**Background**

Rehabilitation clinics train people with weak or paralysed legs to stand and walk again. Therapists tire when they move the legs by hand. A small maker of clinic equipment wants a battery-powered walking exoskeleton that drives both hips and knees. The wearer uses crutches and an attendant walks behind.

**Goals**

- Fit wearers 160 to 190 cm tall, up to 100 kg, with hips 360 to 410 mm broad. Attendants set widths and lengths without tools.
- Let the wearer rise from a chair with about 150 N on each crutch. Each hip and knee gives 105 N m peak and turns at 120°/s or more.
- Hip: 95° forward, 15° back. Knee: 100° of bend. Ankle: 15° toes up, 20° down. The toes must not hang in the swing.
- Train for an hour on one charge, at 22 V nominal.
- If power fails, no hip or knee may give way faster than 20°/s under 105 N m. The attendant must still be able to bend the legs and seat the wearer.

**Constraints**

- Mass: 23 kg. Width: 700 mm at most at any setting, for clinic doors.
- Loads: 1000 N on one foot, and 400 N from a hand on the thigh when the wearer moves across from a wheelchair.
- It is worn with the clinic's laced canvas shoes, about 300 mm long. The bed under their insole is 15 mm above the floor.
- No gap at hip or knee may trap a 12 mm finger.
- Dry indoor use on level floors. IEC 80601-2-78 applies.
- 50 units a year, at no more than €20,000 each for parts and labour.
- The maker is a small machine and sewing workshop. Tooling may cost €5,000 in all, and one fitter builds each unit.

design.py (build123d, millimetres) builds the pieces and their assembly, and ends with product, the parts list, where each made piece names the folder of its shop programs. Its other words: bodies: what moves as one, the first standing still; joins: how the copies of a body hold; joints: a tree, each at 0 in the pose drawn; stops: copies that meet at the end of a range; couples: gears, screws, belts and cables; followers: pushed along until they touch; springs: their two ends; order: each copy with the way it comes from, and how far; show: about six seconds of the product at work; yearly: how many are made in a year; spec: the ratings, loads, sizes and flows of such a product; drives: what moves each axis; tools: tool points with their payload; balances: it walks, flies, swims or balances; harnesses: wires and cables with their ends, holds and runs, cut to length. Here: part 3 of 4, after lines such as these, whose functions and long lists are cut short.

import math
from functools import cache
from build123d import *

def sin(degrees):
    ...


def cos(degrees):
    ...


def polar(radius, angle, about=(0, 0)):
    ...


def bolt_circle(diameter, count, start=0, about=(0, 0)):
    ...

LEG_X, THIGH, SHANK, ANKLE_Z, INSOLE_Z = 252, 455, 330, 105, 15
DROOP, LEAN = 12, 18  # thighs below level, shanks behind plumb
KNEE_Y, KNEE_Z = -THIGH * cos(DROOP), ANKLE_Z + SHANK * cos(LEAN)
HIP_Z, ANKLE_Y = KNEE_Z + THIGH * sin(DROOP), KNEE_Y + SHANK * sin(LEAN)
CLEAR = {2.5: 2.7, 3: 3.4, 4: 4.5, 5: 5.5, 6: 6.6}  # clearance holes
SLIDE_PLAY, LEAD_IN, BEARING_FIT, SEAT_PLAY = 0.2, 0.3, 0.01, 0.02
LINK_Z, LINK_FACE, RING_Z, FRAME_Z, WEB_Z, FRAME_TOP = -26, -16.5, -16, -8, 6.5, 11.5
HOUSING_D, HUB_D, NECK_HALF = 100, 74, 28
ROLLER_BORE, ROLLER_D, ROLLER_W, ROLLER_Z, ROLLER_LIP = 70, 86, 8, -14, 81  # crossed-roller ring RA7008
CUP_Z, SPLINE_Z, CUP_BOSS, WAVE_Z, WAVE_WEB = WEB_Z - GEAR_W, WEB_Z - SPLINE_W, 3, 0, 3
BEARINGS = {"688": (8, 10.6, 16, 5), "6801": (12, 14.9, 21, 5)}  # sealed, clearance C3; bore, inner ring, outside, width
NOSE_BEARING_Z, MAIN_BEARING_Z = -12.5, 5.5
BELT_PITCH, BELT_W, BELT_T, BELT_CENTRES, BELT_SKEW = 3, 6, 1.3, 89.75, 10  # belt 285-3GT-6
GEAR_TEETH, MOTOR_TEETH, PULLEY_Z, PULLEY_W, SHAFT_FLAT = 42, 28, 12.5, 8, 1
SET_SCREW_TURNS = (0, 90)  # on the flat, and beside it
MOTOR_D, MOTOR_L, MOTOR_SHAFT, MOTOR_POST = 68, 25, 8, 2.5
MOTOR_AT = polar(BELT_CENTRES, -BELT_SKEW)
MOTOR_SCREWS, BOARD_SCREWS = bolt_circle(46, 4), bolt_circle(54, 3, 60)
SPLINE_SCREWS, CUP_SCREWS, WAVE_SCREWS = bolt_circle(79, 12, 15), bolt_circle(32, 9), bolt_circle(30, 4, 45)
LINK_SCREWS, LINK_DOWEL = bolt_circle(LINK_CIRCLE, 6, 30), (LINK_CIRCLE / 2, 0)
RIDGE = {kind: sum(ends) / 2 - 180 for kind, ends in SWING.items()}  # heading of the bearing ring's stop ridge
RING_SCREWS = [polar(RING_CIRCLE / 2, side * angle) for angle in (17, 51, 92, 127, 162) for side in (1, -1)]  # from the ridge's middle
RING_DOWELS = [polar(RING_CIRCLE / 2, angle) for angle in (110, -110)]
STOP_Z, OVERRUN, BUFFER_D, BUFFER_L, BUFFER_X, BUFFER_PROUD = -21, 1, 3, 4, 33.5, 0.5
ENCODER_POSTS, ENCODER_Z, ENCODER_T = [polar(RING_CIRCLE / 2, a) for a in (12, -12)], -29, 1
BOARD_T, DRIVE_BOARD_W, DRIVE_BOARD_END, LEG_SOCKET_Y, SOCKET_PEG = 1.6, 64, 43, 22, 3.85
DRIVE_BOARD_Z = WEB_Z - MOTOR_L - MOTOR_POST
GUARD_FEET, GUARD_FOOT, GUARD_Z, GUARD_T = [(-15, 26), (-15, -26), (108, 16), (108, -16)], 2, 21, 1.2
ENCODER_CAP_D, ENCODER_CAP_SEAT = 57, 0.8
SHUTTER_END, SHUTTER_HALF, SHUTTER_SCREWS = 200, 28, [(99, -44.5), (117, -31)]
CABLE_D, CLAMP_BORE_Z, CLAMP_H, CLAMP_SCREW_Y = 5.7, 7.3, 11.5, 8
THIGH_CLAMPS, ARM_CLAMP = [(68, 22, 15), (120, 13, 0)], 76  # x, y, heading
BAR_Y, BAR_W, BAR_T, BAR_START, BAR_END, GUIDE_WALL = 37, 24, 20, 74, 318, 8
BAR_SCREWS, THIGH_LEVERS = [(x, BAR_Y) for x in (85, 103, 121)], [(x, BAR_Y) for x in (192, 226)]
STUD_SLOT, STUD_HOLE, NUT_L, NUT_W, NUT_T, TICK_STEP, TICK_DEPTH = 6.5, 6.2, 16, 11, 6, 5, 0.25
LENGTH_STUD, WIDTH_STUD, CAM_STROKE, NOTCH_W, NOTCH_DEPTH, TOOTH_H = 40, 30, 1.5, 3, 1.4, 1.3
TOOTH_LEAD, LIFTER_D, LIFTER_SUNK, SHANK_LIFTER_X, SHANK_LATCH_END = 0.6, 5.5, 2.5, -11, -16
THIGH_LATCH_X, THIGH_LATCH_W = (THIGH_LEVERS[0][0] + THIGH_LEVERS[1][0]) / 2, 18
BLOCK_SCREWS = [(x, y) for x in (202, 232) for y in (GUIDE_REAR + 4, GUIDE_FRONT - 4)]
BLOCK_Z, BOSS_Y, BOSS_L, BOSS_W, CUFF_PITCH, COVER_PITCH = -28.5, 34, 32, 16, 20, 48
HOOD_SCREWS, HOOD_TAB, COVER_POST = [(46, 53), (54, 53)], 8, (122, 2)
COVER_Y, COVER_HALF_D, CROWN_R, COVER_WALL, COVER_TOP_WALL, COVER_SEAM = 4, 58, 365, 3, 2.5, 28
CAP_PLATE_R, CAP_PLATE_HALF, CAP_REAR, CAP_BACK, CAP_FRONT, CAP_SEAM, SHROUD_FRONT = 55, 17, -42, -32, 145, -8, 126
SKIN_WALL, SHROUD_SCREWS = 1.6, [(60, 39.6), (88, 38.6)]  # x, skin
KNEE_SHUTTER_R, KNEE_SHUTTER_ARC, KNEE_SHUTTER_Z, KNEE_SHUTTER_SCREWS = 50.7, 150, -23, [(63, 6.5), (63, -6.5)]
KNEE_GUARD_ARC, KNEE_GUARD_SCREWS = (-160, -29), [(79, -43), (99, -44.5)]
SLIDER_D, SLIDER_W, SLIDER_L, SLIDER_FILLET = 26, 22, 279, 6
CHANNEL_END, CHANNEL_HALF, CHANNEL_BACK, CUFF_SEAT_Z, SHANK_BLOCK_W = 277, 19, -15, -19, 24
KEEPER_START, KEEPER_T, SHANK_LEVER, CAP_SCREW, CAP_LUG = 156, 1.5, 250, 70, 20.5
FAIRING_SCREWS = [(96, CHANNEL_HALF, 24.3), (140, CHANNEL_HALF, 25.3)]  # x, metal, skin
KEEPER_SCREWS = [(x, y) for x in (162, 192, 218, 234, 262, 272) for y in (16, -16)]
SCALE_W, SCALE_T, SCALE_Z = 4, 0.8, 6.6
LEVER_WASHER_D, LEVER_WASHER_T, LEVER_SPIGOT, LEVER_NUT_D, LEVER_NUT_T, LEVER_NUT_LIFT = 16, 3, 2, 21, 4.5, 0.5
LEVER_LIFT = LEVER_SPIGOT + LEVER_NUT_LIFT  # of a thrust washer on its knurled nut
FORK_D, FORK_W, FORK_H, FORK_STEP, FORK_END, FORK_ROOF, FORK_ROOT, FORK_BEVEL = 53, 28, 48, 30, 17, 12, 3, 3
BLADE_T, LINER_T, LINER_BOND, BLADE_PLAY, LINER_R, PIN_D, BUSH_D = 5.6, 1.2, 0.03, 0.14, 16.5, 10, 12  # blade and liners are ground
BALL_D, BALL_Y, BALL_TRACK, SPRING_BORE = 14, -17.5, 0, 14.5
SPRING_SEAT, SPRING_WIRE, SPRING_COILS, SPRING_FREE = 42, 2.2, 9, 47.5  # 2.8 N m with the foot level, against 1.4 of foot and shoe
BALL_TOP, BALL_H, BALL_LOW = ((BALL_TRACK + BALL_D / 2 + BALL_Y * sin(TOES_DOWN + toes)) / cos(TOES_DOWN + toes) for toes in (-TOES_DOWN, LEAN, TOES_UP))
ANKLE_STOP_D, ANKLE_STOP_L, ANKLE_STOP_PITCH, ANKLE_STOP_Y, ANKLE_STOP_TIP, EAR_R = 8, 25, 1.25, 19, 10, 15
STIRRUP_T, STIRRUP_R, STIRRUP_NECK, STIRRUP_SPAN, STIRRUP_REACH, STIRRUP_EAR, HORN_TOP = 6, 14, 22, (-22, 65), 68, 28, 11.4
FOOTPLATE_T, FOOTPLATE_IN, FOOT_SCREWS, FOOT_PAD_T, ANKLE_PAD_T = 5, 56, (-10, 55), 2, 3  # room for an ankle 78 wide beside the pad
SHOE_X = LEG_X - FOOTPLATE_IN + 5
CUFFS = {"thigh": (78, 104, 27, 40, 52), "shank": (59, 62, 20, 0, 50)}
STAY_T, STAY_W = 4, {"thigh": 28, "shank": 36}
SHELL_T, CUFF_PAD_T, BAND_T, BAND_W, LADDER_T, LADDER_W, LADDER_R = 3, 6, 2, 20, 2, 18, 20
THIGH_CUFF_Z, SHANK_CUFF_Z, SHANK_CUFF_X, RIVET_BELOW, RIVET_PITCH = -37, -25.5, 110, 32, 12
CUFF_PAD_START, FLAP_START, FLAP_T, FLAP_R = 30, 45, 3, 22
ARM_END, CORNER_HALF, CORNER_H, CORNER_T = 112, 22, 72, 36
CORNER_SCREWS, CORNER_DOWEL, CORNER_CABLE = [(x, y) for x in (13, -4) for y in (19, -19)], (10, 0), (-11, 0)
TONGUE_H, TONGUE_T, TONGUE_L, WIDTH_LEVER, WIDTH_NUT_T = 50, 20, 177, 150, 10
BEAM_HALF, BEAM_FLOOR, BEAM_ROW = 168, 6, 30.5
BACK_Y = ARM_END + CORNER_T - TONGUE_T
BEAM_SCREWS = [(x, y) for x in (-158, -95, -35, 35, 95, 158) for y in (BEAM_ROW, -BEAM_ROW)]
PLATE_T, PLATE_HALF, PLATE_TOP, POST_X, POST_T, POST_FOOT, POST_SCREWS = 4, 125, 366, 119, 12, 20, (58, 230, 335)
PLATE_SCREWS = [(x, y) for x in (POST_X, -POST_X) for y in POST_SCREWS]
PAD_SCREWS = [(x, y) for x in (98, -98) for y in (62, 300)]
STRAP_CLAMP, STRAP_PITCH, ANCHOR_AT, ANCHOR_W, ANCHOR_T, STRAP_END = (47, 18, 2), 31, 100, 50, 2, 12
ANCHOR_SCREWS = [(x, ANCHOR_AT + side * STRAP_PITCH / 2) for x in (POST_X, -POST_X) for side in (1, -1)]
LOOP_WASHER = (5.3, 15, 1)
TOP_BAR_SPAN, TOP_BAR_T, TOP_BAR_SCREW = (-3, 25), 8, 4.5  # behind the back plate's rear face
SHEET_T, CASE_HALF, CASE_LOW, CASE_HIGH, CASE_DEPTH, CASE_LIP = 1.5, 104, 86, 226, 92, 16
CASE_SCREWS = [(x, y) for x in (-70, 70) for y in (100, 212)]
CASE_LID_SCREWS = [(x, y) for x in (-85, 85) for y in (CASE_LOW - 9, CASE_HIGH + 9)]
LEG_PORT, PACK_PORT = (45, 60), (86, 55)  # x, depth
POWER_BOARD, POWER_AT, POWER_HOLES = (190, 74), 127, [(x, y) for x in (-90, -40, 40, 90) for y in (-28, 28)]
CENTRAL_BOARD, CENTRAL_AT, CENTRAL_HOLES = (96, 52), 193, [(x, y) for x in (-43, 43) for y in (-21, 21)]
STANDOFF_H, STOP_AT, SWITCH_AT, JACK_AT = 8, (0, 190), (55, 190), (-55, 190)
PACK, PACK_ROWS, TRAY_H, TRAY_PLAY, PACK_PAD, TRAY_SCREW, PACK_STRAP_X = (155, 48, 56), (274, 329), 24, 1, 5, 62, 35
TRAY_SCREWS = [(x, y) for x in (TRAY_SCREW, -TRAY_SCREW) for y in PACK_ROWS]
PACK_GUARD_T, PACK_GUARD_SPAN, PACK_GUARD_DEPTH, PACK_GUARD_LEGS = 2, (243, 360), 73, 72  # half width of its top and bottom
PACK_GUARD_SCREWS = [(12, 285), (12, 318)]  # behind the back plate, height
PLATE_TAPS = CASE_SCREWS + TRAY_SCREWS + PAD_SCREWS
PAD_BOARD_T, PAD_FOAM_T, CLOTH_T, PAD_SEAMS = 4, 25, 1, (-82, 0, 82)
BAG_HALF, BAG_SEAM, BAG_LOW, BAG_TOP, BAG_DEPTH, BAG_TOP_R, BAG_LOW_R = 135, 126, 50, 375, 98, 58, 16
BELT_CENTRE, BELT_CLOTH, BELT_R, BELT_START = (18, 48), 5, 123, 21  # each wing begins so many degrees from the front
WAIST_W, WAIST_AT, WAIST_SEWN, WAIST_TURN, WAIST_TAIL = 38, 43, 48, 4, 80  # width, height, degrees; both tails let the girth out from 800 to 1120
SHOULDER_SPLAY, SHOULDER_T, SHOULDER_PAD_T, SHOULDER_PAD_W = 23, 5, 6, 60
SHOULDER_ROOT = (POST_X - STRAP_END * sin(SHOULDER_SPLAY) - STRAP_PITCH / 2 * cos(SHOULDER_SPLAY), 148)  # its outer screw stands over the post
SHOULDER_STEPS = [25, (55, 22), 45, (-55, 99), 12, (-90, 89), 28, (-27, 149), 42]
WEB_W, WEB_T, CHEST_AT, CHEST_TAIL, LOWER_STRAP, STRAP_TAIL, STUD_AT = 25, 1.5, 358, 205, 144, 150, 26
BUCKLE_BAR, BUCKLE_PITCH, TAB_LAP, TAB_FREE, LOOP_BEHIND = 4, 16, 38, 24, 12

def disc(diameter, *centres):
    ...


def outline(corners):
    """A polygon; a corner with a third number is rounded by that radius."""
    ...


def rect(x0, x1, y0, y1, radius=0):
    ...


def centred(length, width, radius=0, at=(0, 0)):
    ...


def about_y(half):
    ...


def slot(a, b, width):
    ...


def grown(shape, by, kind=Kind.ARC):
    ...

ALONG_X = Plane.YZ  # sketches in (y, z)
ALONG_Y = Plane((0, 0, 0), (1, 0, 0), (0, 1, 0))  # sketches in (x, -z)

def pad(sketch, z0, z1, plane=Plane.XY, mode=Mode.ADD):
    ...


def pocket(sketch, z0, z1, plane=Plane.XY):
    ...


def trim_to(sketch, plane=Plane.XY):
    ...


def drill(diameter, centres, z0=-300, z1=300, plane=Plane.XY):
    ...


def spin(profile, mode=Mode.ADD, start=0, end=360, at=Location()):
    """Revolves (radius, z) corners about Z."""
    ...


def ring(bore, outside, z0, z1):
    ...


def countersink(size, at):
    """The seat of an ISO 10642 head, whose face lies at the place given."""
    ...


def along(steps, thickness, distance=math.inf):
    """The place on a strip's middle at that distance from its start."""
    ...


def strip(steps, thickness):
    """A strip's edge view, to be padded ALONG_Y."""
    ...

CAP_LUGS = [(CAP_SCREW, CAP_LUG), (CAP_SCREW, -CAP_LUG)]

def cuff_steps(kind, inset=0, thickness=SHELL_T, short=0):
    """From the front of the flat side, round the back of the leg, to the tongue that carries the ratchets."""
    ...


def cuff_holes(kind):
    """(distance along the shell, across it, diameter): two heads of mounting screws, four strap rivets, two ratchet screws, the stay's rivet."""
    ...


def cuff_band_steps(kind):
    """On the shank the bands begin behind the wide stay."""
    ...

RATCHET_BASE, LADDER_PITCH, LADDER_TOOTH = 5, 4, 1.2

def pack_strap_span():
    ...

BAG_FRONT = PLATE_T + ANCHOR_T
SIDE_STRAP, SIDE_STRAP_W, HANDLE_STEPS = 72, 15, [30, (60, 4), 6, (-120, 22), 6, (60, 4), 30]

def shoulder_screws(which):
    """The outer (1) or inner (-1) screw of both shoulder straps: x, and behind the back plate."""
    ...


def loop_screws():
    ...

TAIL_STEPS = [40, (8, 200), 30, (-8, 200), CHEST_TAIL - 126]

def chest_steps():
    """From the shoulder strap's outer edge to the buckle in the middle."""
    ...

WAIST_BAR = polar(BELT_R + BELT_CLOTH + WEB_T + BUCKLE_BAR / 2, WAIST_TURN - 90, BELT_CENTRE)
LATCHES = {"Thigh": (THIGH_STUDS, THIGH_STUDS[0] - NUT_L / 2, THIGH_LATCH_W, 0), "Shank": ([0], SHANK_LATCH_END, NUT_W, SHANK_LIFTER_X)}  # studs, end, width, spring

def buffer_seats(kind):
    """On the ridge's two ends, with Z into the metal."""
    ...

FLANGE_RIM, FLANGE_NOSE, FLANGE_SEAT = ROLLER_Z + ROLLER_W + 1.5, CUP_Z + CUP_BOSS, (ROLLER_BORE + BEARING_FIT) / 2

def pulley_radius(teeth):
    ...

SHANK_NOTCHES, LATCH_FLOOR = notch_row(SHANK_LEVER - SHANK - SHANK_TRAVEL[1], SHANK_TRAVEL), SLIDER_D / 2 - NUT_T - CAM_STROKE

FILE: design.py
def make_back_post():
    """X to the rear, Y up"""
    beam, top = TONGUE_T + BEAM_FLOOR, CORNER_H / 2 + 4
    with BuildPart() as part:
        pad(outline([(0, top), (beam, top, 3.5), (beam, -CORNER_H / 2 - 2), (beam + POST_FOOT, -CORNER_H / 2 - 2, 2), (beam + POST_FOOT, 70, 60),
                     (22, PLATE_TOP, 2), (0, PLATE_TOP)]), -POST_T / 2, POST_T / 2)
        pocket(slot((18, 140), (15, 206), 14), -10, 10)
        drill(CLEAR[5], [(BEAM_ROW, 0), (-BEAM_ROW, 0)], plane=ALONG_X)
        drill(5, [(y, 0) for x, y in PLATE_SCREWS + ANCHOR_SCREWS if x > 0], 0, 16, ALONG_X)
        drill(4, PACK_GUARD_SCREWS)
        drill(4, [(TOP_BAR_SCREW, 0)], PLATE_TOP - 15, PLATE_TOP, ALONG_Y)
        drill(5, [(shoulder_screws(1)[0][1], 0)], PLATE_TOP - 13, PLATE_TOP, ALONG_Y)
    return part.part


def top_bar_blank():
    return rect(-PLATE_HALF, PLATE_HALF, *TOP_BAR_SPAN, 3)


def make_top_bar():
    """Lies across both posts under the bag's top, and takes the shoulder straps and the carrying loop"""
    with BuildPart() as part:
        pad(top_bar_blank(), 0, TOP_BAR_T)
        drill(CLEAR[5], shoulder_screws(1))
        drill(5, shoulder_screws(-1) + loop_screws())
        for x in (POST_X, -POST_X):
            countersink(4, Pos(x, TOP_BAR_SCREW, TOP_BAR_T))
    return part.part


def back_plate_blank():
    (low, high), foot = pack_strap_span(), CORNER_H / 2 + 3
    plate = about_y([(BEAM_HALF, -foot, 3), (BEAM_HALF, foot, 3), (PLATE_HALF, foot, 10), (PLATE_HALF, PLATE_TOP, 10)])
    strap_slots = [centred(BAND_W + 4, 4, 1, (x, y)) for x in (PACK_STRAP_X, -PACK_STRAP_X) for y in (low - 2, high + 2)]
    nut_seats = [centred(NUT_L + 0.5, NUT_W + 0.5, 2, (x, 0)) for x in (WIDTH_LEVER, -WIDTH_LEVER)]
    return plate - rect(-52, 52, CASE_LOW + 26, CASE_HIGH - 14, 15) - disc(CLEAR[5], *BEAM_SCREWS, *PLATE_SCREWS, *ANCHOR_SCREWS) - strap_slots - nut_seats


def make_back_plate():
    with BuildPart() as part:
        pad(back_plate_blank(), -PLATE_T, 0)
        drill(4, PLATE_TAPS)
    return part.part


# ================================================================ electronics case and batteries
CASE_STEPS = [CASE_LIP - SHEET_T, (-90, SHEET_T), CASE_DEPTH - 4 * SHEET_T, (90, SHEET_T), CASE_HIGH - CASE_LOW - 4 * SHEET_T,
              (90, SHEET_T), CASE_DEPTH - 4 * SHEET_T, (-90, SHEET_T), CASE_LIP - SHEET_T]
STANDOFFS = [(x, y + POWER_AT) for x, y in POWER_HOLES] + [(x, y + CENTRAL_AT) for x, y in CENTRAL_HOLES]
LID_HALF, LID_SIDE, CLINCH_HOLE, STANDOFF_HOLE, LEG_HOLE, PACK_HOLE, PACK_LEAD_D = CASE_HALF + 3, CASE_DEPTH - 2, 5.4, 4.2, 13, 22, 7


def make_case():
    start = Plane((0, CASE_LOW - CASE_LIP, CASE_DEPTH - SHEET_T / 2), (0, 1, 0), (-1, 0, 0))
    with BuildPart() as part:
        pad(strip(CASE_STEPS, SHEET_T), -CASE_HALF, CASE_HALF, start)
        drill(CLEAR[4], CASE_SCREWS)
        drill(STANDOFF_HOLE, STANDOFFS)
        drill(CLINCH_HOLE, CASE_LID_SCREWS)
        for (x, z), diameter, y in ((LEG_PORT, LEG_HOLE, CASE_LOW), (PACK_PORT, PACK_HOLE, CASE_HIGH)):
            drill(diameter, [(x, -z), (-x, -z)], y - 3, y + 3, ALONG_Y)
    return part.part


def lid_cutouts():
    vents = [slot((-32, y), (32, y), 4) for y in (100, 110, 120, 210, 220)]  # they also let the radio out
    return disc(CLEAR[4], *CASE_LID_SCREWS) + vents + disc(22.3, STOP_AT) + centred(19.2, 12.9, at=SWITCH_AT) + disc(8.2, JACK_AT)


def flange(edge, outward, half, height, angle=90, thickness=SHEET_T):
    """A flange bent up from the middle of a sheet's edge."""
    out = Vector(outward)
    pad(strip([(angle, thickness), height - 2 * thickness], thickness), -half, half, Plane((*edge, thickness / 2), out, Vector(0, 0, 1).cross(out)))


def make_case_lid():
    edge, half = LID_HALF - 2 * SHEET_T, (CASE_HIGH - CASE_LOW) / 2 + CASE_LIP
    with BuildPart() as part:
        pad(rect(-edge, edge, CASE_LOW - CASE_LIP, CASE_HIGH + CASE_LIP) - lid_cutouts(), 0, SHEET_T)
        for side in (1, -1):
            flange((side * edge, (CASE_LOW + CASE_HIGH) / 2), (side, 0, 0), half, LID_SIDE, -90)
    return part.part


TRAY_HALF = [size / 2 + TRAY_PLAY - SHEET_T for size in PACK[:2]]  # of the flat floor
TRAY_RELIEF = 2


def tray_floor():
    return centred(2 * TRAY_HALF[0], 2 * TRAY_HALF[1])


def make_battery_tray():
    with BuildPart() as part:
        pad(tray_floor(), 0, SHEET_T)
        for side in (1, -1):
            flange((side * TRAY_HALF[0], 0), (side, 0, 0), TRAY_HALF[1] - TRAY_RELIEF, TRAY_H)
            flange((0, side * TRAY_HALF[1]), (0, side, 0), TRAY_HALF[0] - TRAY_RELIEF, TRAY_H)
        drill(CLEAR[4], [(TRAY_SCREW, 0), (-TRAY_SCREW, 0)])
    return part.part


def battery_pad_blank():
    return centred(PACK[0] - 3, PACK[1] - 3, 3) - disc(10, (TRAY_SCREW, 0), (-TRAY_SCREW, 0))


def make_battery_pad():
    with BuildPart() as part:
        pad(battery_pad_blank(), 0, PACK_PAD)
    return part.part


def make_battery():
    with BuildPart() as part:
        pad(centred(*PACK[:2]), 0, PACK[2])
        fillet(part.edges(), 3)
    return part.part


def make_battery_strap():
    low, high = pack_strap_span()
    top, lean = SHEET_T + PACK_PAD + PACK[2], TRAY_PLAY + SHEET_T
    loop = outline([(low, -PLATE_T), (high, -PLATE_T), (high, TRAY_H), (high - lean, top, 3), (low + lean, top, 3), (low, TRAY_H)])
    with BuildPart() as part:
        pad(grown(loop, WEB_T) - loop, -BAND_W / 2, BAND_W / 2, ALONG_X)
    return part.part


PACK_GUARD_AT = sum(PACK_GUARD_SPAN) / 2
PACK_GUARD_HALF = (POST_X + POST_T / 2 - PACK_GUARD_T, PACK_GUARD_SPAN[1] - PACK_GUARD_AT - 2 * PACK_GUARD_T)  # of its flat back


def battery_guard_side():
    """Corners (along the back's edge, from the back's outside), and the screws' places likewise."""
    half = PACK_GUARD_HALF[1] - TRAY_RELIEF
    return [(half, 0), (half, 20), (28, PACK_GUARD_DEPTH - 2, 4)], [(y - PACK_GUARD_AT, PACK_GUARD_DEPTH - x) for x, y in PACK_GUARD_SCREWS]


def make_battery_guard():
    """A hard shell 8 clear of the packs. Its top and bottom stand on the back plate and its sides are screwed to the posts, so a blow passes the cells by."""
    (x, y), (corners, screws) = PACK_GUARD_HALF, battery_guard_side()
    with BuildPart() as part:
        for side in (1, -1):
            flange((side * x, 0), (side, 0, 0), corners[0][0], corners[-1][1], thickness=PACK_GUARD_T)
        trim_to(about_y(corners), ALONG_X)
        pad(centred(2 * x, 2 * y), 0, PACK_GUARD_T)
        for side in (1, -1):
            flange((0, side * y), (0, side, 0), PACK_GUARD_LEGS, PACK_GUARD_DEPTH, thickness=PACK_GUARD_T)
        drill(CLEAR[4], screws, plane=ALONG_X)
    return part.part


def plain_board(size, holes):
    with BuildPart() as part:
        pad(centred(*size, 2), 0, BOARD_T)
        drill(3.2, holes)
    return part.part


def make_power_board():
    return plain_board(POWER_BOARD, POWER_HOLES)


def make_central_board():
    return plain_board(CENTRAL_BOARD, CENTRAL_HOLES)


def make_stop_button():
    """For a 22 mm panel hole to IEC 60947-5-1; the panel's face is z = 0. Its collar keeps a backrest off the mushroom."""
    with BuildPart() as part:
        spin([(0, -28), (10, -28), (10, -12), (11, -12), (11, 0), (14.5, 0), (14.5, 7), (10, 7), (10, 12), (20, 12), (20, 21, 5), (0, 23)])
        spin([(14, 0), (18, 0), (29, 12), (29, 26), (27, 26), (27, 13), (17, 2), (14, 2)])
    return part.part


def make_power_switch():
    with BuildPart() as part:
        pad(centred(19, 12.7), -11, 0)
        pad(centred(21, 15), 0, 2)
        pad(outline([(-8.3, -2), (8.3, -2), (8.3, -5.1), (-8.3, -3)]), -5, 5, ALONG_Y)
        for side in (1, -1):
            pad(centred(0.8, 4.8, at=(side * 3.5, 0)), -17, -11)
            pad(outline([(side * 9.4, SHEET_T), (side * 10.1, SHEET_T), (side * 9.4, 8)]), -3, 3, ALONG_Y)
    return part.part


def make_charging_socket():
    with BuildPart() as part:
        spin([(0, -13), (3.25, -13), (3.25, -8), (4, -8), (4, 0), (5, 0), (5, 2), (2.85, 2), (2.85, -7), (1, -7), (1, 0), (0, 0)])
    return part.part


def grommet(hole, bore, wall):
    """It sits in a wall from z = 0 down."""
    with BuildPart() as part:
        spin([(bore / 2, 2), (hole / 2 + 2, 2, 1), (hole / 2 + 2, 0), (hole / 2, 0), (hole / 2, -wall), (hole / 2 + 0.6, -wall), (hole / 2 - 0.5, -wall - 3), (bore / 2, -wall - 3)])
    return part.part


def make_corner_bush():
    with BuildPart() as part:
        spin([(CABLE_D / 2, 1.5), (8, 1.5, 1), (8, 0), (6.65, 0), (6.65, -7), (6.2, -8), (CABLE_D / 2, -8)])
    return part.part


# ================================================================ standard parts
HEADS = {"ISO4762": {3: (5.5, 3), 4: (7, 4), 5: (8.5, 5), 6: (10, 6)},
         "ISO7380": {2.5: (4.7, 1.4), 3: (5.7, 1.65), 4: (7.6, 2.2), 5: (9.5, 2.75), 6: (10.5, 3.3)}}
KEYS = {"ISO4762": {3: 2.5, 4: 3, 5: 4, 6: 5}, "ISO7380": {2.5: 1.5, 3: 2, 4: 2.5, 5: 3, 6: 4}, "ISO10642": {4: 2.5, 5: 3}, "ISO4026": {3: 1.5, 8: 4}}


@cache
def make_screw(name):
    standard, size = name.split(" M")
    d, length = map(float, size.split("x"))
    r = d / 2
    head_d, top = HEADS.get(standard, {}).get(d, (2.24 * d, 0))
    head = {"ISO4762": [(r, 0), (head_d / 2, 0), (head_d / 2, 0.9 * top), (0.45 * head_d, top)],
            "ISO7380": [(r, 0), (head_d / 2, 0), (head_d / 2, 0.15 * top), (0.42 * head_d, 0.55 * top), (0.24 * head_d, top)],
            "ISO10642": [(r, r - head_d / 2), (head_d / 2, 0)], "ISO4026": [(r, 0)]}[standard]
    with BuildPart() as part:
        spin([(0, -length), (0.78 * r, -length), (r, 0.22 * r - length), *head, (0, top)])
        pocket(outline(bolt_circle(KEYS[standard][d] / cos(30), 6)), top - 0.45 * d, top)
    return part.part


def make_dowel(d, length):
    with BuildPart() as part:
        pad(disc(d), 0, length)
        chamfer(part.edges().filter_by(GeomType.CIRCLE), d / 10)
    return part.part


def make_insert(d, length):
    with BuildPart() as part:
        ring(d, d + 1, -length, 0)
    return part.part


def make_clinch_nut():
    with BuildPart() as part:
        spin([(2, -0.9), (CLINCH_HOLE / 2, -0.9), (CLINCH_HOLE / 2, 0), (3.95, 0), (3.95, 2), (2, 2)])
    return part.part


def panel_nut(thread, flats, height):
    with BuildPart() as part:
        pad(outline(bolt_circle(flats / cos(30), 6)) - disc(thread), 0, height)
    return part.part


def make_lever_washer():
    with BuildPart() as part:
        ring(6.1, LEVER_WASHER_D, -LEVER_SPIGOT, LEVER_WASHER_T)
        drill(14.8, [(0, 0)], 2.5 - CAM_STROKE, LEVER_WASHER_T)
    return part.part


def make_lever_nut():
    """A knurled ring on the thrust washer's fine thread: it sets the grip without steps, over more than a turn of the stud."""
    with BuildPart() as part:
        pad(disc(LEVER_NUT_D) - disc(LEVER_WASHER_D) - disc(1.2, *bolt_circle(LEVER_NUT_D, 24)), 0, LEVER_NUT_T)
    return part.part


def make_cam_lever(stud):
    """Shut, past its centre; the knurled nut on its thrust washer bears on z = -LEVER_LIFT."""
    with BuildPart() as part:
        pad(disc(6), -stud, 8)
        pad(disc(11.5, (0, -8.25)) + outline([(0, -14), (30, -13.5, 40), (60, -10, 1), (60, -7, 1), (28, -10, 40), (3, -6)]), -6, 6, ALONG_Y)
    return part.part


def make_width_lever():
    """With its thrust washer and the knurled nut that sets its grip."""
    with BuildPart() as part:
        add(make_cam_lever(WIDTH_STUD))
        pad(disc(LEVER_WASHER_D), -LEVER_SPIGOT, LEVER_WASHER_T)
        add(Pos(0, 0, -LEVER_LIFT) * make_lever_nut())
    return part.part


def make_slot_nut(height):
    with BuildPart() as part:
        pad(centred(NUT_L, NUT_W, 2) - disc(6), 0, height)
    return part.part


def make_rivet(grip):
    with BuildPart() as part:
        spin([(0, 2.4), (2, 1.9), (3.5, 0), (2, 0), (2, -grip), (3.5, -grip), (2, -grip - 1.9), (0, -grip - 2.4)])
    return part.part


# ================================================================ where the copies stand
SIDES = {1: "left", -1: "right"}
PLACES = {}  # piece: [(body, group of copies, place)]


def frame(origin, x_dir, z_dir):
    return Location(Plane(origin, x_dir, z_dir))


def place(piece, body, tag, *places):
    PLACES.setdefault(piece, []).extend((body, tag, at) for at in places)


def named(piece, tag=None):
    return [f"{piece}-{k}" for k, (_, own, _) in enumerate(PLACES[piece], 1) if tag in (None, own)]


def one(piece, tag=None):
    return named(piece, tag)[0]


def on(at, points, z, flip=False, hand=1):
    """Places at those points of a frame, with their Z along its Z or against it."""
    return [at * Pos(x, hand * y, z) * Rot(180 * flip, 0, 0) for x, y in points]


def spot(at, x=0, y=0, z=0):
    return [round(v, 3) for v in (at * Pos(x, y, z)).position]


def way(at, x=0, y=0, z=0):
    return [round(v, 5) for v in (at * Pos(x, y, z)).position - at.position]


ALONG_THIGH, ALONG_SHANK = Vector(0, -cos(DROOP), -sin(DROOP)), Vector(0, sin(LEAN), -cos(LEAN))
HIP = {s: frame((s * LEG_X, 0, HIP_Z), ALONG_THIGH, (s, 0, 0)) for s in SIDES}
ARM = {s: frame((s * LEG_X, 0, HIP_Z), (0, 1, 0), (s, 0, 0)) for s in SIDES}
CORNER = {s: frame((s * LEG_X, ARM_END, HIP_Z), (-s, 0, 0), (0, 1, 0)) for s in SIDES}
KNEE = {s: frame((s * LEG_X, KNEE_Y, KNEE_Z), -ALONG_THIGH, (s, 0, 0)) for s in SIDES}
SHIN = {s: frame((s * LEG_X, KNEE_Y, KNEE_Z), ALONG_SHANK, (s, 0, 0)) for s in SIDES}
FORE_SHIN = {s: frame((s * LEG_X, KNEE_Y, KNEE_Z), ALONG_SHANK, (-1, 0, 0)) for s in SIDES}  # Y to the front on both legs
FORK = {s: FORE_SHIN[s] * Pos(SHANK, 0, 0) for s in SIDES}
BACK, PAD = frame((0, BACK_Y, HIP_Z), (-1, 0, 0), (0, 1, 0)), frame((0, BACK_Y - PLATE_T, HIP_Z), (1, 0, 0), (0, -1, 0))
LID = BACK * Pos(0, 0, CASE_DEPTH + SHEET_T)
SHOULDER = {s: frame((s * SHOULDER_ROOT[0], SHOULDER_ROOT[1], HIP_Z + BAG_TOP + SHOULDER_T / 2), (s * sin(SHOULDER_SPLAY), -cos(SHOULDER_SPLAY), 0), (0, 0, 1)) for s in SIDES}
# joint: its frame, the sign of the front on its Y, its thigh frame, the body that carries the drive, the output's frame and body
DRIVES = {}
for s, side in SIDES.items():
    DRIVES[f"{side} hip"] = (HIP[s], -s, f"{side.title()} upper frame", f"{side} upper thigh", ARM[s], f"{side} pelvic arm")
    DRIVES[f"{side} knee"] = (KNEE[s], s, f"{side.title()} lower frame", f"{side} lower thigh", SHIN[s], f"{side} upper shank")


def chest_place(s):
    return SHOULDER[s] * along(SHOULDER_STEPS, SHOULDER_T, CHEST_AT) * frame((0, s * 29, -(SHOULDER_T + WEB_T) / 2), (0, -s, 0), (0, 0, -1))


def place_drive(joint):
    at, hand, housing, body, out, link = DRIVES[joint]
    belt, motor = at * Rot(0, 0, -hand * BELT_SKEW), at * Pos(MOTOR_AT[0], hand * MOTOR_AT[1], 0)
    kind, middle, origin = joint.split()[1], PULLEY_Z + PULLEY_W / 2, [(0, 0)]
    ridge = at * Rot(0, 0, hand * RIDGE[kind])
    set_screws = lambda axis, shaft, length: [axis * Rot(0, 0, turn) * Pos(0, shaft / 2 - SHAFT_FLAT * (not turn) + length, middle) * Rot(-90, 0, 0) for turn in SET_SCREW_TURNS]
    fixed = {housing: [at], "Circular spline": [belt], f"{kind.title()} bearing ring": [ridge], "Bearing spacer": [at], "Belt guard": [belt],
             "Roller outer ring": on(at, origin, ROLLER_Z), "Main bearing outer": on(at, origin, MAIN_BEARING_Z),
             "Spline screw": on(belt, SPLINE_SCREWS, FRAME_TOP), "Ring screw": on(ridge, RING_SCREWS, FRAME_TOP),
             "Ring dowel": on(ridge, RING_DOWELS, FRAME_Z - 5), "Stop buffer": [ridge * seat * Pos(0, 0, -BUFFER_PROUD) for seat in buffer_seats(kind)],
             "Motor": on(motor, origin, WEB_Z), "Motor screw": on(motor, MOTOR_SCREWS, FRAME_TOP), "Belt": on(belt, origin, middle),
             "Guard screw": on(belt, GUARD_FEET, FRAME_TOP + GUARD_FOOT),
             "Drive board": on(motor, origin, DRIVE_BOARD_Z, True), "Drive board screw": on(motor, BOARD_SCREWS, DRIVE_BOARD_Z - BOARD_T, True),
             "Encoder post": on(at, ENCODER_POSTS, STOP_Z, True), "Encoder board": on(at, origin, ENCODER_Z - ENCODER_T),
             "Encoder cap": on(at, origin, ENCODER_Z - ENCODER_T), "Encoder screw": on(at, ENCODER_POSTS, ENCODER_Z - ENCODER_T - ENCODER_CAP_SEAT, True)}
    output = {"Output flange": [out], "Flexspline": [out], "Cup screw": on(out, CUP_SCREWS, FLANGE_NOSE),
              "Roller inner ring": on(out, origin, ROLLER_Z), "Nose bearing outer": on(out, origin, NOSE_BEARING_Z),
              "Link screw": on(out, LINK_SCREWS, LINK_Z + 5, True), "Link dowel": on(out, [LINK_DOWEL], LINK_FACE - 7), "Encoder magnet": on(out, origin, LINK_Z)}
    shaft = {"Input shaft": [belt], "Wave generator": [belt], "Wave screw": on(belt, WAVE_SCREWS, WAVE_WEB), "Gear pulley": on(belt, origin, PULLEY_Z),
             "Main bearing inner": on(at, origin, MAIN_BEARING_Z), "Nose bearing inner": on(at, origin, NOSE_BEARING_Z),
             "Gear set screw": set_screws(belt, BEARINGS["6801"][0], 10)}
    rotor = {"Motor rotor": on(motor, origin, WEB_Z), "Motor pulley": on(motor, origin, PULLEY_Z),
             "Motor set screw": set_screws(motor, MOTOR_SHAFT, 6)}
    for carrier, pieces in ((body, fixed), (link, output), (f"{joint} input", shaft), (f"{joint} rotor", rotor)):
        for piece, places in pieces.items():
            place(piece, carrier, joint, *places)


CUFF_AT, LADDERS = {}, {"thigh": "Toothed strap", "shank": "Short toothed strap"}


def place_cuff(kind, side, body, seat, rearward, inward):
    """seat: the middle between its two screws, on the cuff block."""
    radius, _, strap, ahead, _ = CUFFS[kind]
    tag, steps, holes = f"{side} {kind} cuff", cuff_steps(kind), cuff_holes(kind)
    at = CUFF_AT[tag] = frame(seat, rearward, inward) * Pos(24 + ahead - radius, 0, STAY_T + SHELL_T / 2)
    inside = [at * along(steps, SHELL_T, distance) * Pos(0, across, SHELL_T / 2) for distance, across, _ in holes]
    band = at * along([*steps[:3], (160, steps[3][1])], SHELL_T) * Pos(0, 0, -(SHELL_T + BAND_T) / 2) * along(cuff_band_steps(kind), BAND_T).inverse()
    place(f"{kind.title()} cuff", body, tag, at)
    place(f"{kind.title()} cuff pad", body, tag, at * Pos(CUFF_PAD_START, 0, (SHELL_T + CUFF_PAD_T) / 2))
    place(f"{kind.title()} cuff flap", body, tag, at * Pos(FLAP_START, 0, (SHELL_T + FLAP_T) / 2 + CUFF_PAD_T) * Rot(0, 0, 180))
    place(f"{kind.title()} cuff band", body, tag, *on(band, [(0, strap), (0, -strap)], 0))
    place(f"{kind.title()} cuff stay", body, tag, at * Pos(0, 0, -(SHELL_T + STAY_T) / 2))
    place(f"{kind.title()} cuff screw", body, tag, *(hole * Pos(0, 0, -SHELL_T) for hole in inside[:2]))
    place(LADDERS[kind], body, tag, *(hole * Pos(0, 0, LADDER_T / 2) * Rot(0, 0, 180) for hole in inside[2:4]))
    place("Strap rivet", body, tag, *(hole * Pos(0, 0, LADDER_T) for hole in inside[2:6]))
    place("Ratchet", body, tag, *(hole * Pos(0, 0, -SHELL_T) * Rot(0, 180, 0) for hole in inside[6:8]))
    place("Ratchet screw", body, tag, *inside[6:8])
    place("Stay rivet", body, tag, inside[8])

def place_leg(s, side):
    hand, hip, knee, shin, fore, fork = side.title(), HIP[s], KNEE[s], SHIN[s], FORE_SHIN[s], FORK[s]
    shroud = frame(hip.position, (0, 1, 0), (1, 0, 0))
    cover = knee * Pos(THIGH / 2, s * COVER_Y, 0)
    outer = cover * Rot(0, 0, 90 - 90 * s)  # Y to the front, Z outward
    inner = outer * Rot(0, 180, 0)
    thigh_latch, shank_latch = knee * Pos(THIGH_LATCH_X, s * BAR_Y, WEB_Z - BAR_T), fore * Pos(SHANK_LEVER, LATCH_FLOOR, 0) * Rot(90, 0, 0)
    foot = frame((s * LEG_X, ANKLE_Y, ANKLE_Z), (0, -1, 0), (-1, 0, 0))
    sole = frame((s * (LEG_X - FOOTPLATE_IN), ANKLE_Y, INSOLE_Z), (0, -1, 0), (0, 0, 1))
    thigh_nuts = on(knee, THIGH_LEVERS, FRAME_TOP, hand=s)
    thigh_levers = [at * Pos(0, 0, LEVER_LIFT) * Rot(0, 0, turn) for at, turn in zip(thigh_nuts, (180, 0))]
    lever_nut = fore * Pos(SHANK_LEVER, -CHANNEL_HALF, 0) * Rot(90, 0, 180)
    shank_lever, either_way = lever_nut * Pos(0, 0, LEVER_LIFT), Rot(90 - 90 * s, 0, 0)
    bodies = {
        "pelvic arm": {
            "Pelvic arm": [ARM[s]], "Pelvic slider": [CORNER[s]], "Corner screw": on(CORNER[s], CORNER_SCREWS, CORNER_T - 7),
            "Corner dowel": on(CORNER[s], [CORNER_DOWEL], -8), "Corner bush": on(CORNER[s], [CORNER_CABLE], CORNER_T),
            "Hip shroud": [shroud], "Shroud screw": [shroud * Pos(x, NECK_HALF + 3, 0) * Rot(-90, 0, 0) for x, _ in SHROUD_SCREWS]},
        "upper thigh": {"Length bar": on(hip, [(0, BAR_Y)], WEB_Z, hand=-s), "Bar screw": on(hip, BAR_SCREWS, FRAME_TOP, hand=-s),
                        f"{hand} shutter": [hip], "Shutter screw": on(hip, SHUTTER_SCREWS, FRAME_TOP + GUARD_FOOT, hand=-s)},
        "lower thigh": {
            "Thigh lever washer": thigh_levers, "Thigh lever nut": thigh_nuts,
            f"{hand} cuff block": [knee], "Block screw": on(knee, BLOCK_SCREWS, FRAME_TOP, hand=s),
            f"{hand} knee hood": [knee], "Hood screw": on(knee, HOOD_SCREWS, FRAME_TOP + HOOD_TAB, hand=s),
            f"{hand} inner cover": [cover], f"{hand} outer cover": [cover], "Outer panel": [outer], "Inner panel": [inner],
            f"{hand} hip trim": [cover], f"{hand} trim": [cover * Rot(0, 0, 180)],
            **{f"{SIDES[s * end].title()} trim cheek": [cover * Rot(0, 0, 90 - 90 * end)] for end in (1, -1)},
            f"{hand} knee guard": [knee], "Knee guard screw": on(knee, KNEE_GUARD_SCREWS, FRAME_TOP + GUARD_FOOT, hand=s),
            "Cover screw": on(knee, [(THIGH / 2 + k * COVER_PITCH / 2, BOSS_Y) for k in (1, -1)], BLOCK_Z - 4.5, True, s),
            "Underside screw": [cover * Pos(COVER_POST[0] - THIGH / 2, -s * COVER_HALF_D, COVER_POST[1]) * Rot(s * 90, 0, 0)]},
        "thigh latch": {"Thigh latch": [thigh_latch], "Thigh latch spring": [thigh_latch * Pos(0, 0, -LIFTER_SUNK)], "Thigh lever": thigh_levers},
        "shank latch": {"Shank latch": [shank_latch], "Shank latch spring": [shank_latch * Pos(SHANK_LIFTER_X, 0, -LIFTER_SUNK)], "Shank lever": [shank_lever]},
        "upper shank": {
            "Upper shank": [shin], "Shank keeper": on(shin, [(0, 0)], SLIDER_W / 2), "Keeper screw": on(shin, KEEPER_SCREWS, SLIDER_W / 2 + KEEPER_T),
            "Shank lever washer": [shank_lever], "Shank lever nut": [lever_nut], f"{hand} knee shutter": [shin],
            "Knee shutter screw": [fore * Pos(x, -CHANNEL_HALF - SKIN_WALL, z) * Rot(90, 0, 0) for x, z in KNEE_SHUTTER_SCREWS],
            "Knee cap": [fore], "Knee back": [fore], "Knee back screw": [fore * Pos(CAP_SCREW, -CHANNEL_HALF - 3, 0) * Rot(90, 0, 0)],
            "Cap insert": [fore * Pos(x, CAP_SEAM, z) * Rot(90, 0, 0) for x, z in CAP_LUGS],
            "Cap screw": [fore * Pos(x, CAP_SEAM - 3, z) * Rot(90, 0, 0) for x, z in CAP_LUGS],
            f"{hand} fairing": [shin], "Fairing screw": [fore * Pos(x, -wall - 3, 0) * Rot(90, 0, 0) for x, wall, _ in FAIRING_SCREWS],
            "Shank cuff block": [shin * Pos(SHANK_CUFF_X, 0, 0)]},
        "lower shank": {"Shank slider": [fork], "Ankle pin": [fork * Pos(0, 0, -FORK_W / 2)], "Ankle spring": [fork * Pos(-SPRING_SEAT, BALL_Y, 0) * Rot(0, 90, 0)],
                        "Ankle liner": [fork * Pos(0, 0, k * (BLADE_T + BLADE_PLAY + LINER_T) / 2) for k in (1, -1)],
                        "Ankle pad": [fork * Pos(0, 0, s * (FORK_W + ANKLE_PAD_T) / 2)],
                        "Shank scale": [fork * Pos(0, SCALE_T + 0.1 - (SLIDER_D - SLIDE_PLAY) / 2, SCALE_Z) * Rot(90, 0, 0)]},
        "ankle stop": {"Ankle stop screw": [fork * Pos(-ANKLE_STOP_TIP - ANKLE_STOP_L, ANKLE_STOP_Y, 0) * Rot(0, -90, 0)]},
        "ankle ball": {"Ankle ball": [fork * Pos(-BALL_H, BALL_Y, 0)]},
        "foot": {
            f"{hand} stirrup": [foot], "Ankle bush": [foot], "Footplate": [sole], "Foot screw": on(sole, [(x, 0) for x in FOOT_SCREWS], 0, True),
            "Foot filler": [sole * Pos(0, 0, FOOTPLATE_T + STIRRUP_T / 2) * either_way],
            "Foot pad": [sole * Pos(0, 0, FOOTPLATE_T + STIRRUP_T + FOOT_PAD_T / 2) * either_way], f"{hand} shoe": [frame((s * SHOE_X, ANKLE_Y, 0), (0, -1, 0), (0, 0, 1))]}}
    for body, pieces in bodies.items():
        for piece, places in pieces.items():
            place(piece, f"{side} {body}", side, *places)
    clamps = [("pelvic arm", ARM[s] * Pos(ARM_CLAMP, 0, FRAME_TOP))]
    clamps += [("upper thigh", hip * Pos(x, -s * y, FRAME_TOP) * Rot(0, 0, 90 + 90 * s - s * heading)) for x, y, heading in THIGH_CLAMPS]
    for body, at in clamps:
        place("Cable clamp", f"{side} {body}", side, at)
        place("Clamp screw", f"{side} {body}", side, at * Pos(0, CLAMP_SCREW_Y, CLAMP_H))
    place("Leg grommet", "back", side, BACK * Pos(-s * LEG_PORT[0], CASE_LOW, LEG_PORT[1]) * Rot(90, 0, 0))
    place("Width lever", "back", side, BACK * Pos(-s * WIDTH_LEVER, 0, TONGUE_T + BEAM_FLOOR + LEVER_LIFT) * Rot(0, 0, -90))
    place("Width nut", "back", side, BACK * Pos(-s * WIDTH_LEVER, 0, SLIDE_PLAY + 0.2 + NUT_T - WIDTH_NUT_T))
    place_cuff("thigh", side, f"{side} lower thigh", spot(knee, THIGH / 2, s * BOSS_Y, THIGH_CUFF_Z), way(knee, y=-s), (-s, 0, 0))
    place_cuff("shank", side, f"{side} upper shank", spot(shin, SHANK_CUFF_X, 0, SHANK_CUFF_Z), way(fore, y=-1), (-s, 0, 0))


def place_straps(s, side):
    tip = SHOULDER[s] * along(SHOULDER_STEPS, SHOULDER_T)
    adjuster = tip * Pos(TAB_FREE, 0, (BUCKLE_BAR - SHOULDER_T) / 2)
    flank = s * (BAG_HALF + CLOTH_T + WEB_T / 2)
    anchor = frame((s * (POST_X - STRAP_END), BACK_Y - PLATE_T - ANCHOR_T / 2, HIP_Z + ANCHOR_AT), (s, 0, 0), (0, -1, 0))
    clamps, screws = [anchor * Pos(STRAP_END, 0, ANCHOR_T / 2), SHOULDER[s] * Pos(STRAP_END, 0, SHOULDER_T / 2)], [(0, STRAP_PITCH / 2), (0, -STRAP_PITCH / 2)]

    def round_waist(radius, angle, height, rearward):
        x, y = polar(radius, angle - 90, BELT_CENTRE)
        return frame((s * x, y, HIP_Z + height), (rearward * s * cos(angle), rearward * sin(angle), 0), (-s * sin(angle), cos(angle), 0))

    pieces = {"Shoulder strap": [SHOULDER[s]], "Shoulder pad": [SHOULDER[s] * along(SHOULDER_STEPS[:2], SHOULDER_T) * Pos(0, 0, -(SHOULDER_T + SHOULDER_PAD_T) / 2)],
              "Buckle tab": [tip * Pos(-TAB_LAP, 0, -(SHOULDER_T + WEB_T) / 2) * Rot(180, 0, 0)], "Strap stud": [tip * Pos(-STUD_AT, 0, SHOULDER_T / 2)], "Strap adjuster": [adjuster],
              "Lower strap": [adjuster * Pos(BUCKLE_PITCH + LOWER_STRAP, 0, -(BUCKLE_BAR + WEB_T) / 2) * Rot(0, 0, 180)], "Chest strap": [chest_place(s)],
              f"{side.title()} waist belt": [round_waist(BELT_R + BELT_CLOTH / 2, BELT_START, 0, 1)], "Belt anchor": [anchor],
              "Waist strap": [round_waist(BELT_R + BELT_CLOTH + WEB_T / 2, WAIST_SEWN, WAIST_AT, -1)], "Strap clamp": clamps,
              "Anchor screw": on(clamps[0], screws, STRAP_CLAMP[2]), "Shoulder screw": on(clamps[1], screws, STRAP_CLAMP[2]),
              f"{side.title()} bag side": [frame(BACK.position, (0, s, 0), (s, 0, 0))],
              "Side strap": [frame((flank, BACK_Y + y, HIP_Z + z), (0, *polar(1, heading)), (s, 0, 0)) for y, z, heading in ((32, 313, -45), (82, 138, -120))]}
    for piece, places in pieces.items():
        place(piece, "back", side, *places)


def place_back():
    both = lambda x, ys: [(k * x, y) for k in (1, -1) for y in ys]
    rows, chest = [(0, y) for y in PACK_ROWS], (chest_place(1) * along(chest_steps(), WEB_T)).position
    top, tail = Pos(0, BACK_Y, HIP_Z + PLATE_TOP), frame((-12, chest.Y + WEB_T, chest.Z + 10), (0, 0, -1), (0, -1, 0))
    pieces = {
        "Pelvic beam": [BACK], "Back plate": [BACK], "Beam screw": on(BACK, BEAM_SCREWS, -PLATE_T, True),
        "Back post": [frame((s * POST_X, BACK_Y, HIP_Z), (0, 1, 0), (1, 0, 0)) for s in SIDES],
        "Post screw": on(BACK, both(POST_X, (BEAM_ROW, -BEAM_ROW)), TONGUE_T + BEAM_FLOOR + POST_FOOT),
        "Plate screw": on(PAD, PLATE_SCREWS, 0), "Seat pad": [PAD], "Top bar": [top], "Top bar screw": on(top, both(POST_X, [TOP_BAR_SCREW]), TOP_BAR_T),
        "Loop washer": on(top, loop_screws(), TOP_BAR_T + CLOTH_T + WEB_T), "Loop screw": on(top, loop_screws(), TOP_BAR_T + CLOTH_T + WEB_T + LOOP_WASHER[2]),
        "Pad board": [PAD], "Pad screw": on(PAD, PAD_SCREWS, PAD_BOARD_T), "Back foam": [PAD * Pos(0, 0, PAD_BOARD_T)], "Back pad cover": [PAD],
        "Case": [BACK], "Case screw": on(BACK, CASE_SCREWS, SHEET_T), "Standoff": on(BACK, STANDOFFS, 0),
        "Clinch nut": on(BACK, CASE_LID_SCREWS, CASE_DEPTH - SHEET_T, True),
        "Pack grommet": [BACK * Pos(-s * PACK_PORT[0], CASE_HIGH, PACK_PORT[1]) * Rot(-90, 0, 0) for s in SIDES],
        "Power board": on(BACK, [(0, POWER_AT)], STANDOFF_H), "Central board": on(BACK, [(0, CENTRAL_AT)], STANDOFF_H),
        "Board screw": on(BACK, STANDOFFS, STANDOFF_H + BOARD_T),
        "Case lid": [BACK * Pos(0, 0, CASE_DEPTH)], "Lid screw": on(LID, CASE_LID_SCREWS, 0),
        "Stop button": on(LID, [STOP_AT], 0), "Stop button nut": on(LID, [STOP_AT], -SHEET_T, True), "Power switch": on(LID, [SWITCH_AT], 0),
        "Charging socket": on(LID, [JACK_AT], 0), "Socket nut": on(LID, [JACK_AT], -SHEET_T, True),
        "Battery tray": on(BACK, rows, 0), "Tray screw": on(BACK, TRAY_SCREWS, SHEET_T), "Battery pad": on(BACK, rows, SHEET_T),
        "Battery": on(BACK, rows, SHEET_T + PACK_PAD), "Battery strap": on(BACK, both(PACK_STRAP_X, [0]), 0),
        "Battery guard": on(BACK, [(0, PACK_GUARD_AT)], PACK_GUARD_DEPTH, True),
        "Battery guard screw": [BACK * Pos(s * (POST_X + POST_T / 2 + PACK_GUARD_T), y, x) * Rot(0, s * 90, 0) for s in SIDES for x, y in PACK_GUARD_SCREWS],
        "Bag panel": [frame((0, BACK_Y - BAG_FRONT, HIP_Z + BAG_TOP - CLOTH_T / 2), (0, 1, 0), (0, 0, -1))],
        "Carrying loop": [Pos(-along(HANDLE_STEPS, WEB_T).position.X / 2, BACK_Y + LOOP_BEHIND, HIP_Z + BAG_TOP + WEB_T / 2)],
        "Chest buckle": [frame((0, chest.Y - WEB_T / 2, chest.Z), (1, 0, 0), (0, -1, 0))],
        "Chest strap tail": [tail], "Strap end": [tail * along(TAIL_STEPS, WEB_T)],
        "Waist buckle": [frame((0, WAIST_BAR[1], HIP_Z + WAIST_AT), (1, 0, 0), (0, -1, 0))]}
    for piece, places in pieces.items():
        place(piece, "back", "back", *places)


place_back()
for joint in DRIVES:
    place_drive(joint)
for s, side in SIDES.items():
    place_leg(s, side)
    place_straps(s, side)


# ================================================================ parts list
def made(material, finish, *names):
    return {name: {"folder": name.lower().replace(" ", "_"), "material": material, "finish": finish} for name in names}


def bought(title, material, finish, grams=None, **more):
    return {"bought": title, "material": material, "finish": finish, **({"grams": grams} if grams else {}), **more}


def threads(d, pitch, points, z0, z1, male=False):
    return [{"male": male, "d": d, "pitch": pitch, "from": [x, y, z0], "to": [x, y, z1]} for x, y in points]


def set_screw_thread(teeth, bore):
    return [{"male": False, "d": 3, "pitch": 0.5, "from": spot(Rot(0, 0, turn), 0, pulley_radius(teeth), PULLEY_W / 2),
             "to": spot(Rot(0, 0, turn), 0, bore / 2 - SHAFT_FLAT * (not turn), PULLEY_W / 2)} for turn in SET_SCREW_TURNS]


# Cap screws are class 12.9, the others 10.9. All that go into metal are set with medium threadlocker, which also seals the greased room.
SCREWS = {
    "ISO4762 M3x12": ["Spline screw"], "ISO7380 M3x25": ["Ring screw"], "ISO4762 M4x8": ["Cup screw"], "ISO4762 M5x10": ["Link screw"],
    "ISO7380 M3x6": ["Wave screw", "Guard screw", "Board screw", "Shutter screw", "Encoder screw", "Knee guard screw", "Knee shutter screw"],
    "ISO7380 M4x10": ["Motor screw", "Underside screw", "Battery guard screw"], "ISO7380 M5x18": ["Shank cuff screw"],
    f"ISO4026 M{ANKLE_STOP_D}x{ANKLE_STOP_L}": ["Ankle stop screw"],  # with a nylon locking patch, as it is set for each wearer
    "ISO7380 M2.5x6": ["Drive board screw"], "ISO4026 M3x10": ["Gear set screw"], "ISO4026 M3x6": ["Motor set screw"],
    "ISO4762 M6x40": ["Corner screw"], "ISO4762 M4x10": ["Shroud screw"], "ISO7380 M6x20": ["Bar screw"], "ISO4762 M4x30": ["Block screw"],
    "ISO7380 M3x10": ["Keeper screw"], "ISO10642 M4x10": ["Cover screw"], "ISO7380 M4x8": ["Pad screw", "Lid screw", "Ratchet screw", "Fairing screw", "Knee back screw"],
    "ISO7380 M3x8": ["Cap screw"], "ISO10642 M5x10": ["Foot screw"], "ISO7380 M3x16": ["Clamp screw", "Hood screw"],
    "ISO7380 M5x16": ["Thigh cuff screw", "Beam screw", "Plate screw"], "ISO7380 M5x20": ["Anchor screw"],
    "ISO7380 M5x25": ["Shoulder screw"], "ISO7380 M5x12": ["Loop screw"], "ISO10642 M4x20": ["Top bar screw"],
    "ISO7380 M4x6": ["Case screw", "Tray screw"], "ISO4762 M5x30": ["Post screw"]}
STEEL, BLACK_METAL, CLOTH = "alloy steel 42CrMo4", "#26272a anodised aluminium", "#1b1c1f fabric"
GEAR = "flat strain wave reducer set, size 25, tapped circular spline, 100:1, 47 N m rated, 110 N m peak"
MOTOR = "flat brushless motor 68 x 25, 24 V 220 W, 0.5 N m rated, 1 N m peak, with thermistor and encoder magnet"
ROLLER = "sealed crossed-roller bearing RA7008 UU, 70 x 86 x 8"
LEVER = f"adjustable cam lever, 4 kN, {CAM_STROKE} stroke, with stud M6"
LENGTH_LEVER = f"{LEVER} x {LENGTH_STUD}"
PIECES = {
    **made("aluminium 7075-T6", BLACK_METAL, "Left upper frame", "Right upper frame", "Left lower frame", "Right lower frame", "Length bar",
           "Hip bearing ring", "Knee bearing ring", "Back post", "Pelvic arm", "Pelvic slider", "Upper shank", "Shank slider"),
    **made("aluminium 7075-T6", "aluminium", "Bearing spacer"),
    **made("aluminium 6061-T6", BLACK_METAL, "Pelvic beam", "Left cuff block", "Right cuff block", "Shank cuff block", "Back plate", "Top bar"),
    **made("aluminium 5052-H32", BLACK_METAL, "Case", "Case lid", "Battery tray", "Battery guard"),
    **made(STEEL, "blackened steel", "Output flange", "Input shaft", "Thigh latch", "Shank latch"),
    **made(STEEL, "#19191b paint", "Thigh cuff stay", "Shank cuff stay"),
    **made("spring steel", "zinc steel", "Footplate"),
    **made("stainless steel 420", "blackened steel", "Left stirrup", "Right stirrup"),
    **made("stainless spring steel 301", "stainless steel", "Shank keeper"),
    **made("stainless steel 304", "stainless steel", "Shank scale"),
    **made("cork", "cork", "Foot filler"),
    **made("phosphor bronze", "bronze", "Ankle bush", "Ankle liner"),
    **made("stainless steel 304", "#19191b paint", "Strap clamp"),
    **made("spring steel", "steel", "Ankle spring", "Thigh latch spring", "Shank latch spring"),
    **made("PA12", "#2b2b2f paint", "Left inner cover", "Right inner cover", "Left outer cover", "Right outer cover", "Left fairing", "Right fairing"),
    **made("PA12", "#23252b paint", "Knee cap", "Knee back", "Left knee hood", "Right knee hood"),
    **made("PA12", "#f2561a paint", "Left trim", "Right trim", "Left hip trim", "Right hip trim", "Left trim cheek", "Right trim cheek"),
    **made("PA12", "black plastic", "Hip shroud", "Belt guard", "Cable clamp", "Left shutter", "Right shutter", "Encoder cap",
           "Left knee shutter", "Right knee shutter", "Left knee guard", "Right knee guard"),
    **made("ABS", "#19191b plastic", "Outer panel", "Inner panel", "Pad board"),
    **made("PET", "#19191b plastic", "Thigh cuff", "Shank cuff"),
    **made("foam", "#1b1c1f foam", "Thigh cuff pad", "Shank cuff pad", "Shoulder pad", "Back foam", "Battery pad", "Seat pad", "Foot pad", "Ankle pad"),
    **made("fabric", CLOTH, "Thigh cuff band", "Shank cuff band", "Back pad cover", "Side strap", "Carrying loop", "Left waist belt", "Right waist belt",
           "Shoulder strap", "Buckle tab", "Lower strap", "Chest strap", "Chest strap tail", "Belt anchor", "Waist strap", "Thigh cuff flap", "Shank cuff flap"),
    **made("fabric", "#333338 fabric", "Bag panel", "Left bag side", "Right bag side"),
    **made("FR4", "green", "Drive board", "Encoder board", "Power board", "Central board"),
    **{name: {"bought": title, "finish": "blackened steel"} for title, names in SCREWS.items() for name in names},
    "Circular spline": bought(GEAR, "steel", "steel", 150, threads=threads(3, 0.5, SPLINE_SCREWS, WEB_Z, SPLINE_Z)),
    "Flexspline": bought(GEAR, "steel", "steel", 35),
    "Wave generator": bought(GEAR, "steel", "steel", 85),
    "Motor": bought(MOTOR, "aluminium", "aluminium", 300, threads=threads(4, 0.7, MOTOR_SCREWS, 0, -7) + threads(2.5, 0.45, BOARD_SCREWS, -MOTOR_L - MOTOR_POST, 4 - MOTOR_L)),
    "Motor rotor": bought(MOTOR, "steel", "steel", 130),
    "Roller inner ring": bought(ROLLER, "steel", "steel", 45), "Roller outer ring": bought(ROLLER, "steel", "steel", 55),
    "Main bearing inner": {"bought": "BEARING 6801"}, "Main bearing outer": {"bought": "BEARING 6801"},
    "Nose bearing inner": {"bought": "BEARING 688"}, "Nose bearing outer": {"bought": "BEARING 688"},
    "Gear pulley": bought("toothed pulley 3GT, 42 teeth, D-bore 12", "aluminium", "aluminium", threads=set_screw_thread(GEAR_TEETH, 12)),
    "Motor pulley": bought("toothed pulley 3GT, 28 teeth, D-bore 8", "aluminium", "aluminium", threads=set_screw_thread(MOTOR_TEETH, MOTOR_SHAFT)),
    "Belt": bought("toothed belt 285-3GT-6", "rubber", "black rubber", 5),
    **{name: {"bought": "ISO2338 4x12"} for name in ("Ring dowel", "Link dowel")},
    "Corner dowel": {"bought": "ISO2338 6x16"}, "Ankle pin": {"bought": f"ISO2338 {PIN_D}x{FORK_W}"},
    "Loop washer": bought("large washer 5.3 x 15 x 1, ISO 7093", "steel", "blackened steel"),
    "Stop buffer": bought("polyurethane buffer plug 3 x 4", "TPU", "black rubber"),
    "Encoder magnet": {"bought": "MAGNET 6x3"},  # magnetised across its diameter
    "Ankle ball": {"bought": "BALL 14"},
    "Strap rivet": {"bought": "RIVET 4x9", "finish": "blackened steel"}, "Stay rivet": {"bought": "RIVET 4x7", "finish": "blackened steel"},
    "Cap insert": {"bought": "INSERT M3x4"},
    "Standoff": {"bought": "STANDOFF M3x8"}, "Clinch nut": {"bought": "CLINCH M4"},
    "Encoder post": bought("hexagon spacer M3 x 8, male and female", "brass", "brass", threads=threads(3, 0.5, [(0, 0)], 0, -6, True) + threads(3, 0.5, [(0, 0)], STOP_Z - ENCODER_Z, 2.5)),
    **{f"{kind} lever": bought(LENGTH_LEVER, "steel", "black paint", 42, threads=threads(6, 1, [(0, 0)], 0, -LENGTH_STUD, True)) for kind in LATCHES},
    **{f"{kind} lever washer": bought(LENGTH_LEVER, "steel", "steel", threads=threads(LEVER_WASHER_D, 0.5, [(0, 0)], 1, -LEVER_SPIGOT, True)) for kind in LATCHES},
    **{f"{kind} lever nut": bought(LENGTH_LEVER, "steel", "steel", threads=threads(LEVER_WASHER_D, 0.5, [(0, 0)], LEVER_NUT_T, 0)) for kind in LATCHES},
    "Width lever": bought(f"{LEVER} x {WIDTH_STUD}", "steel", "black paint", 45, threads=threads(6, 1, [(0, 0)], 0, -WIDTH_STUD, True)),
    "Width nut": bought("slot nut M6, 16 x 11 x 10", "steel", "zinc steel", threads=threads(6, 1, [(0, 0)], WIDTH_NUT_T, 0)),
    "Toothed strap": bought("toothed ladder strap 18 x 270, cord-reinforced", "TPU", "black plastic"),
    "Short toothed strap": bought("toothed ladder strap 18 x 210, cord-reinforced", "TPU", "black plastic"),
    "Strap stud": bought("cap rivet for webbing, cap 18", "brass", "black paint"),
    "Strap end": bought("strap end clip 20 mm", "acetal (POM)", "black plastic"),
    "Ratchet": bought("ratchet buckle for an 18 mm ladder strap", "aluminium", "black paint", 30, threads=threads(4, 0.7, [(0, 0)], 0, RATCHET_BASE)),
    "Strap adjuster": bought("ladder lock 25 mm", "acetal (POM)", "black plastic"),
    "Chest buckle": bought("side-release buckle 25 mm", "acetal (POM)", "black plastic", 12),
    "Waist buckle": bought("side-release buckle 38 mm, adjustable at both ends", "acetal (POM)", "black plastic", 28),
    **{f"{side.title()} shoe": bought(f"laced canvas shoe with removable insole, size 44, {side}", "fabric", "#1e1e20 fabric", 400) for side in SIDES.values()},
    "Battery": bought("lithium battery pack 6S, 22 V 6.2 Ah, with protection board, thermistor and XT60 lead", "PVC", "blue plastic", 900),
    "Battery strap": bought("hook-and-loop strap 20 x 400", "fabric", CLOTH),
    "Stop button": bought("emergency stop button 22 mm with guard collar, normally closed, 24 V 3 A", "PC", "red plastic", 50, threads=threads(22, 1, [(0, 0)], 0, -12, True)),
    "Stop button nut": bought("panel nut M22 x 1", "PA6", "black plastic", threads=threads(22, 1, [(0, 0)], 0, 5)),
    "Power switch": bought("snap-in rocker switch 21 x 15, 24 V 10 A", "PA6", "black plastic", 5),
    "Charging socket": {"bought": "JACK 5.5x2.1"}, "Socket nut": {"bought": "ISO4035 M8x1"},
    "Leg grommet": bought("split strain-relief grommet 13 x 5", "rubber", "black rubber"),
    "Pack grommet": bought("split strain-relief grommet 22 x 7", "rubber", "black rubber"),
    "Corner bush": bought("split strain-relief bush 13 x 5", "rubber", "black rubber")}


def copies(piece, shape=None):
    shape = shape or make_screw(PIECES[piece]["bought"])
    return [at * shape for _, _, at in PLACES[piece]]
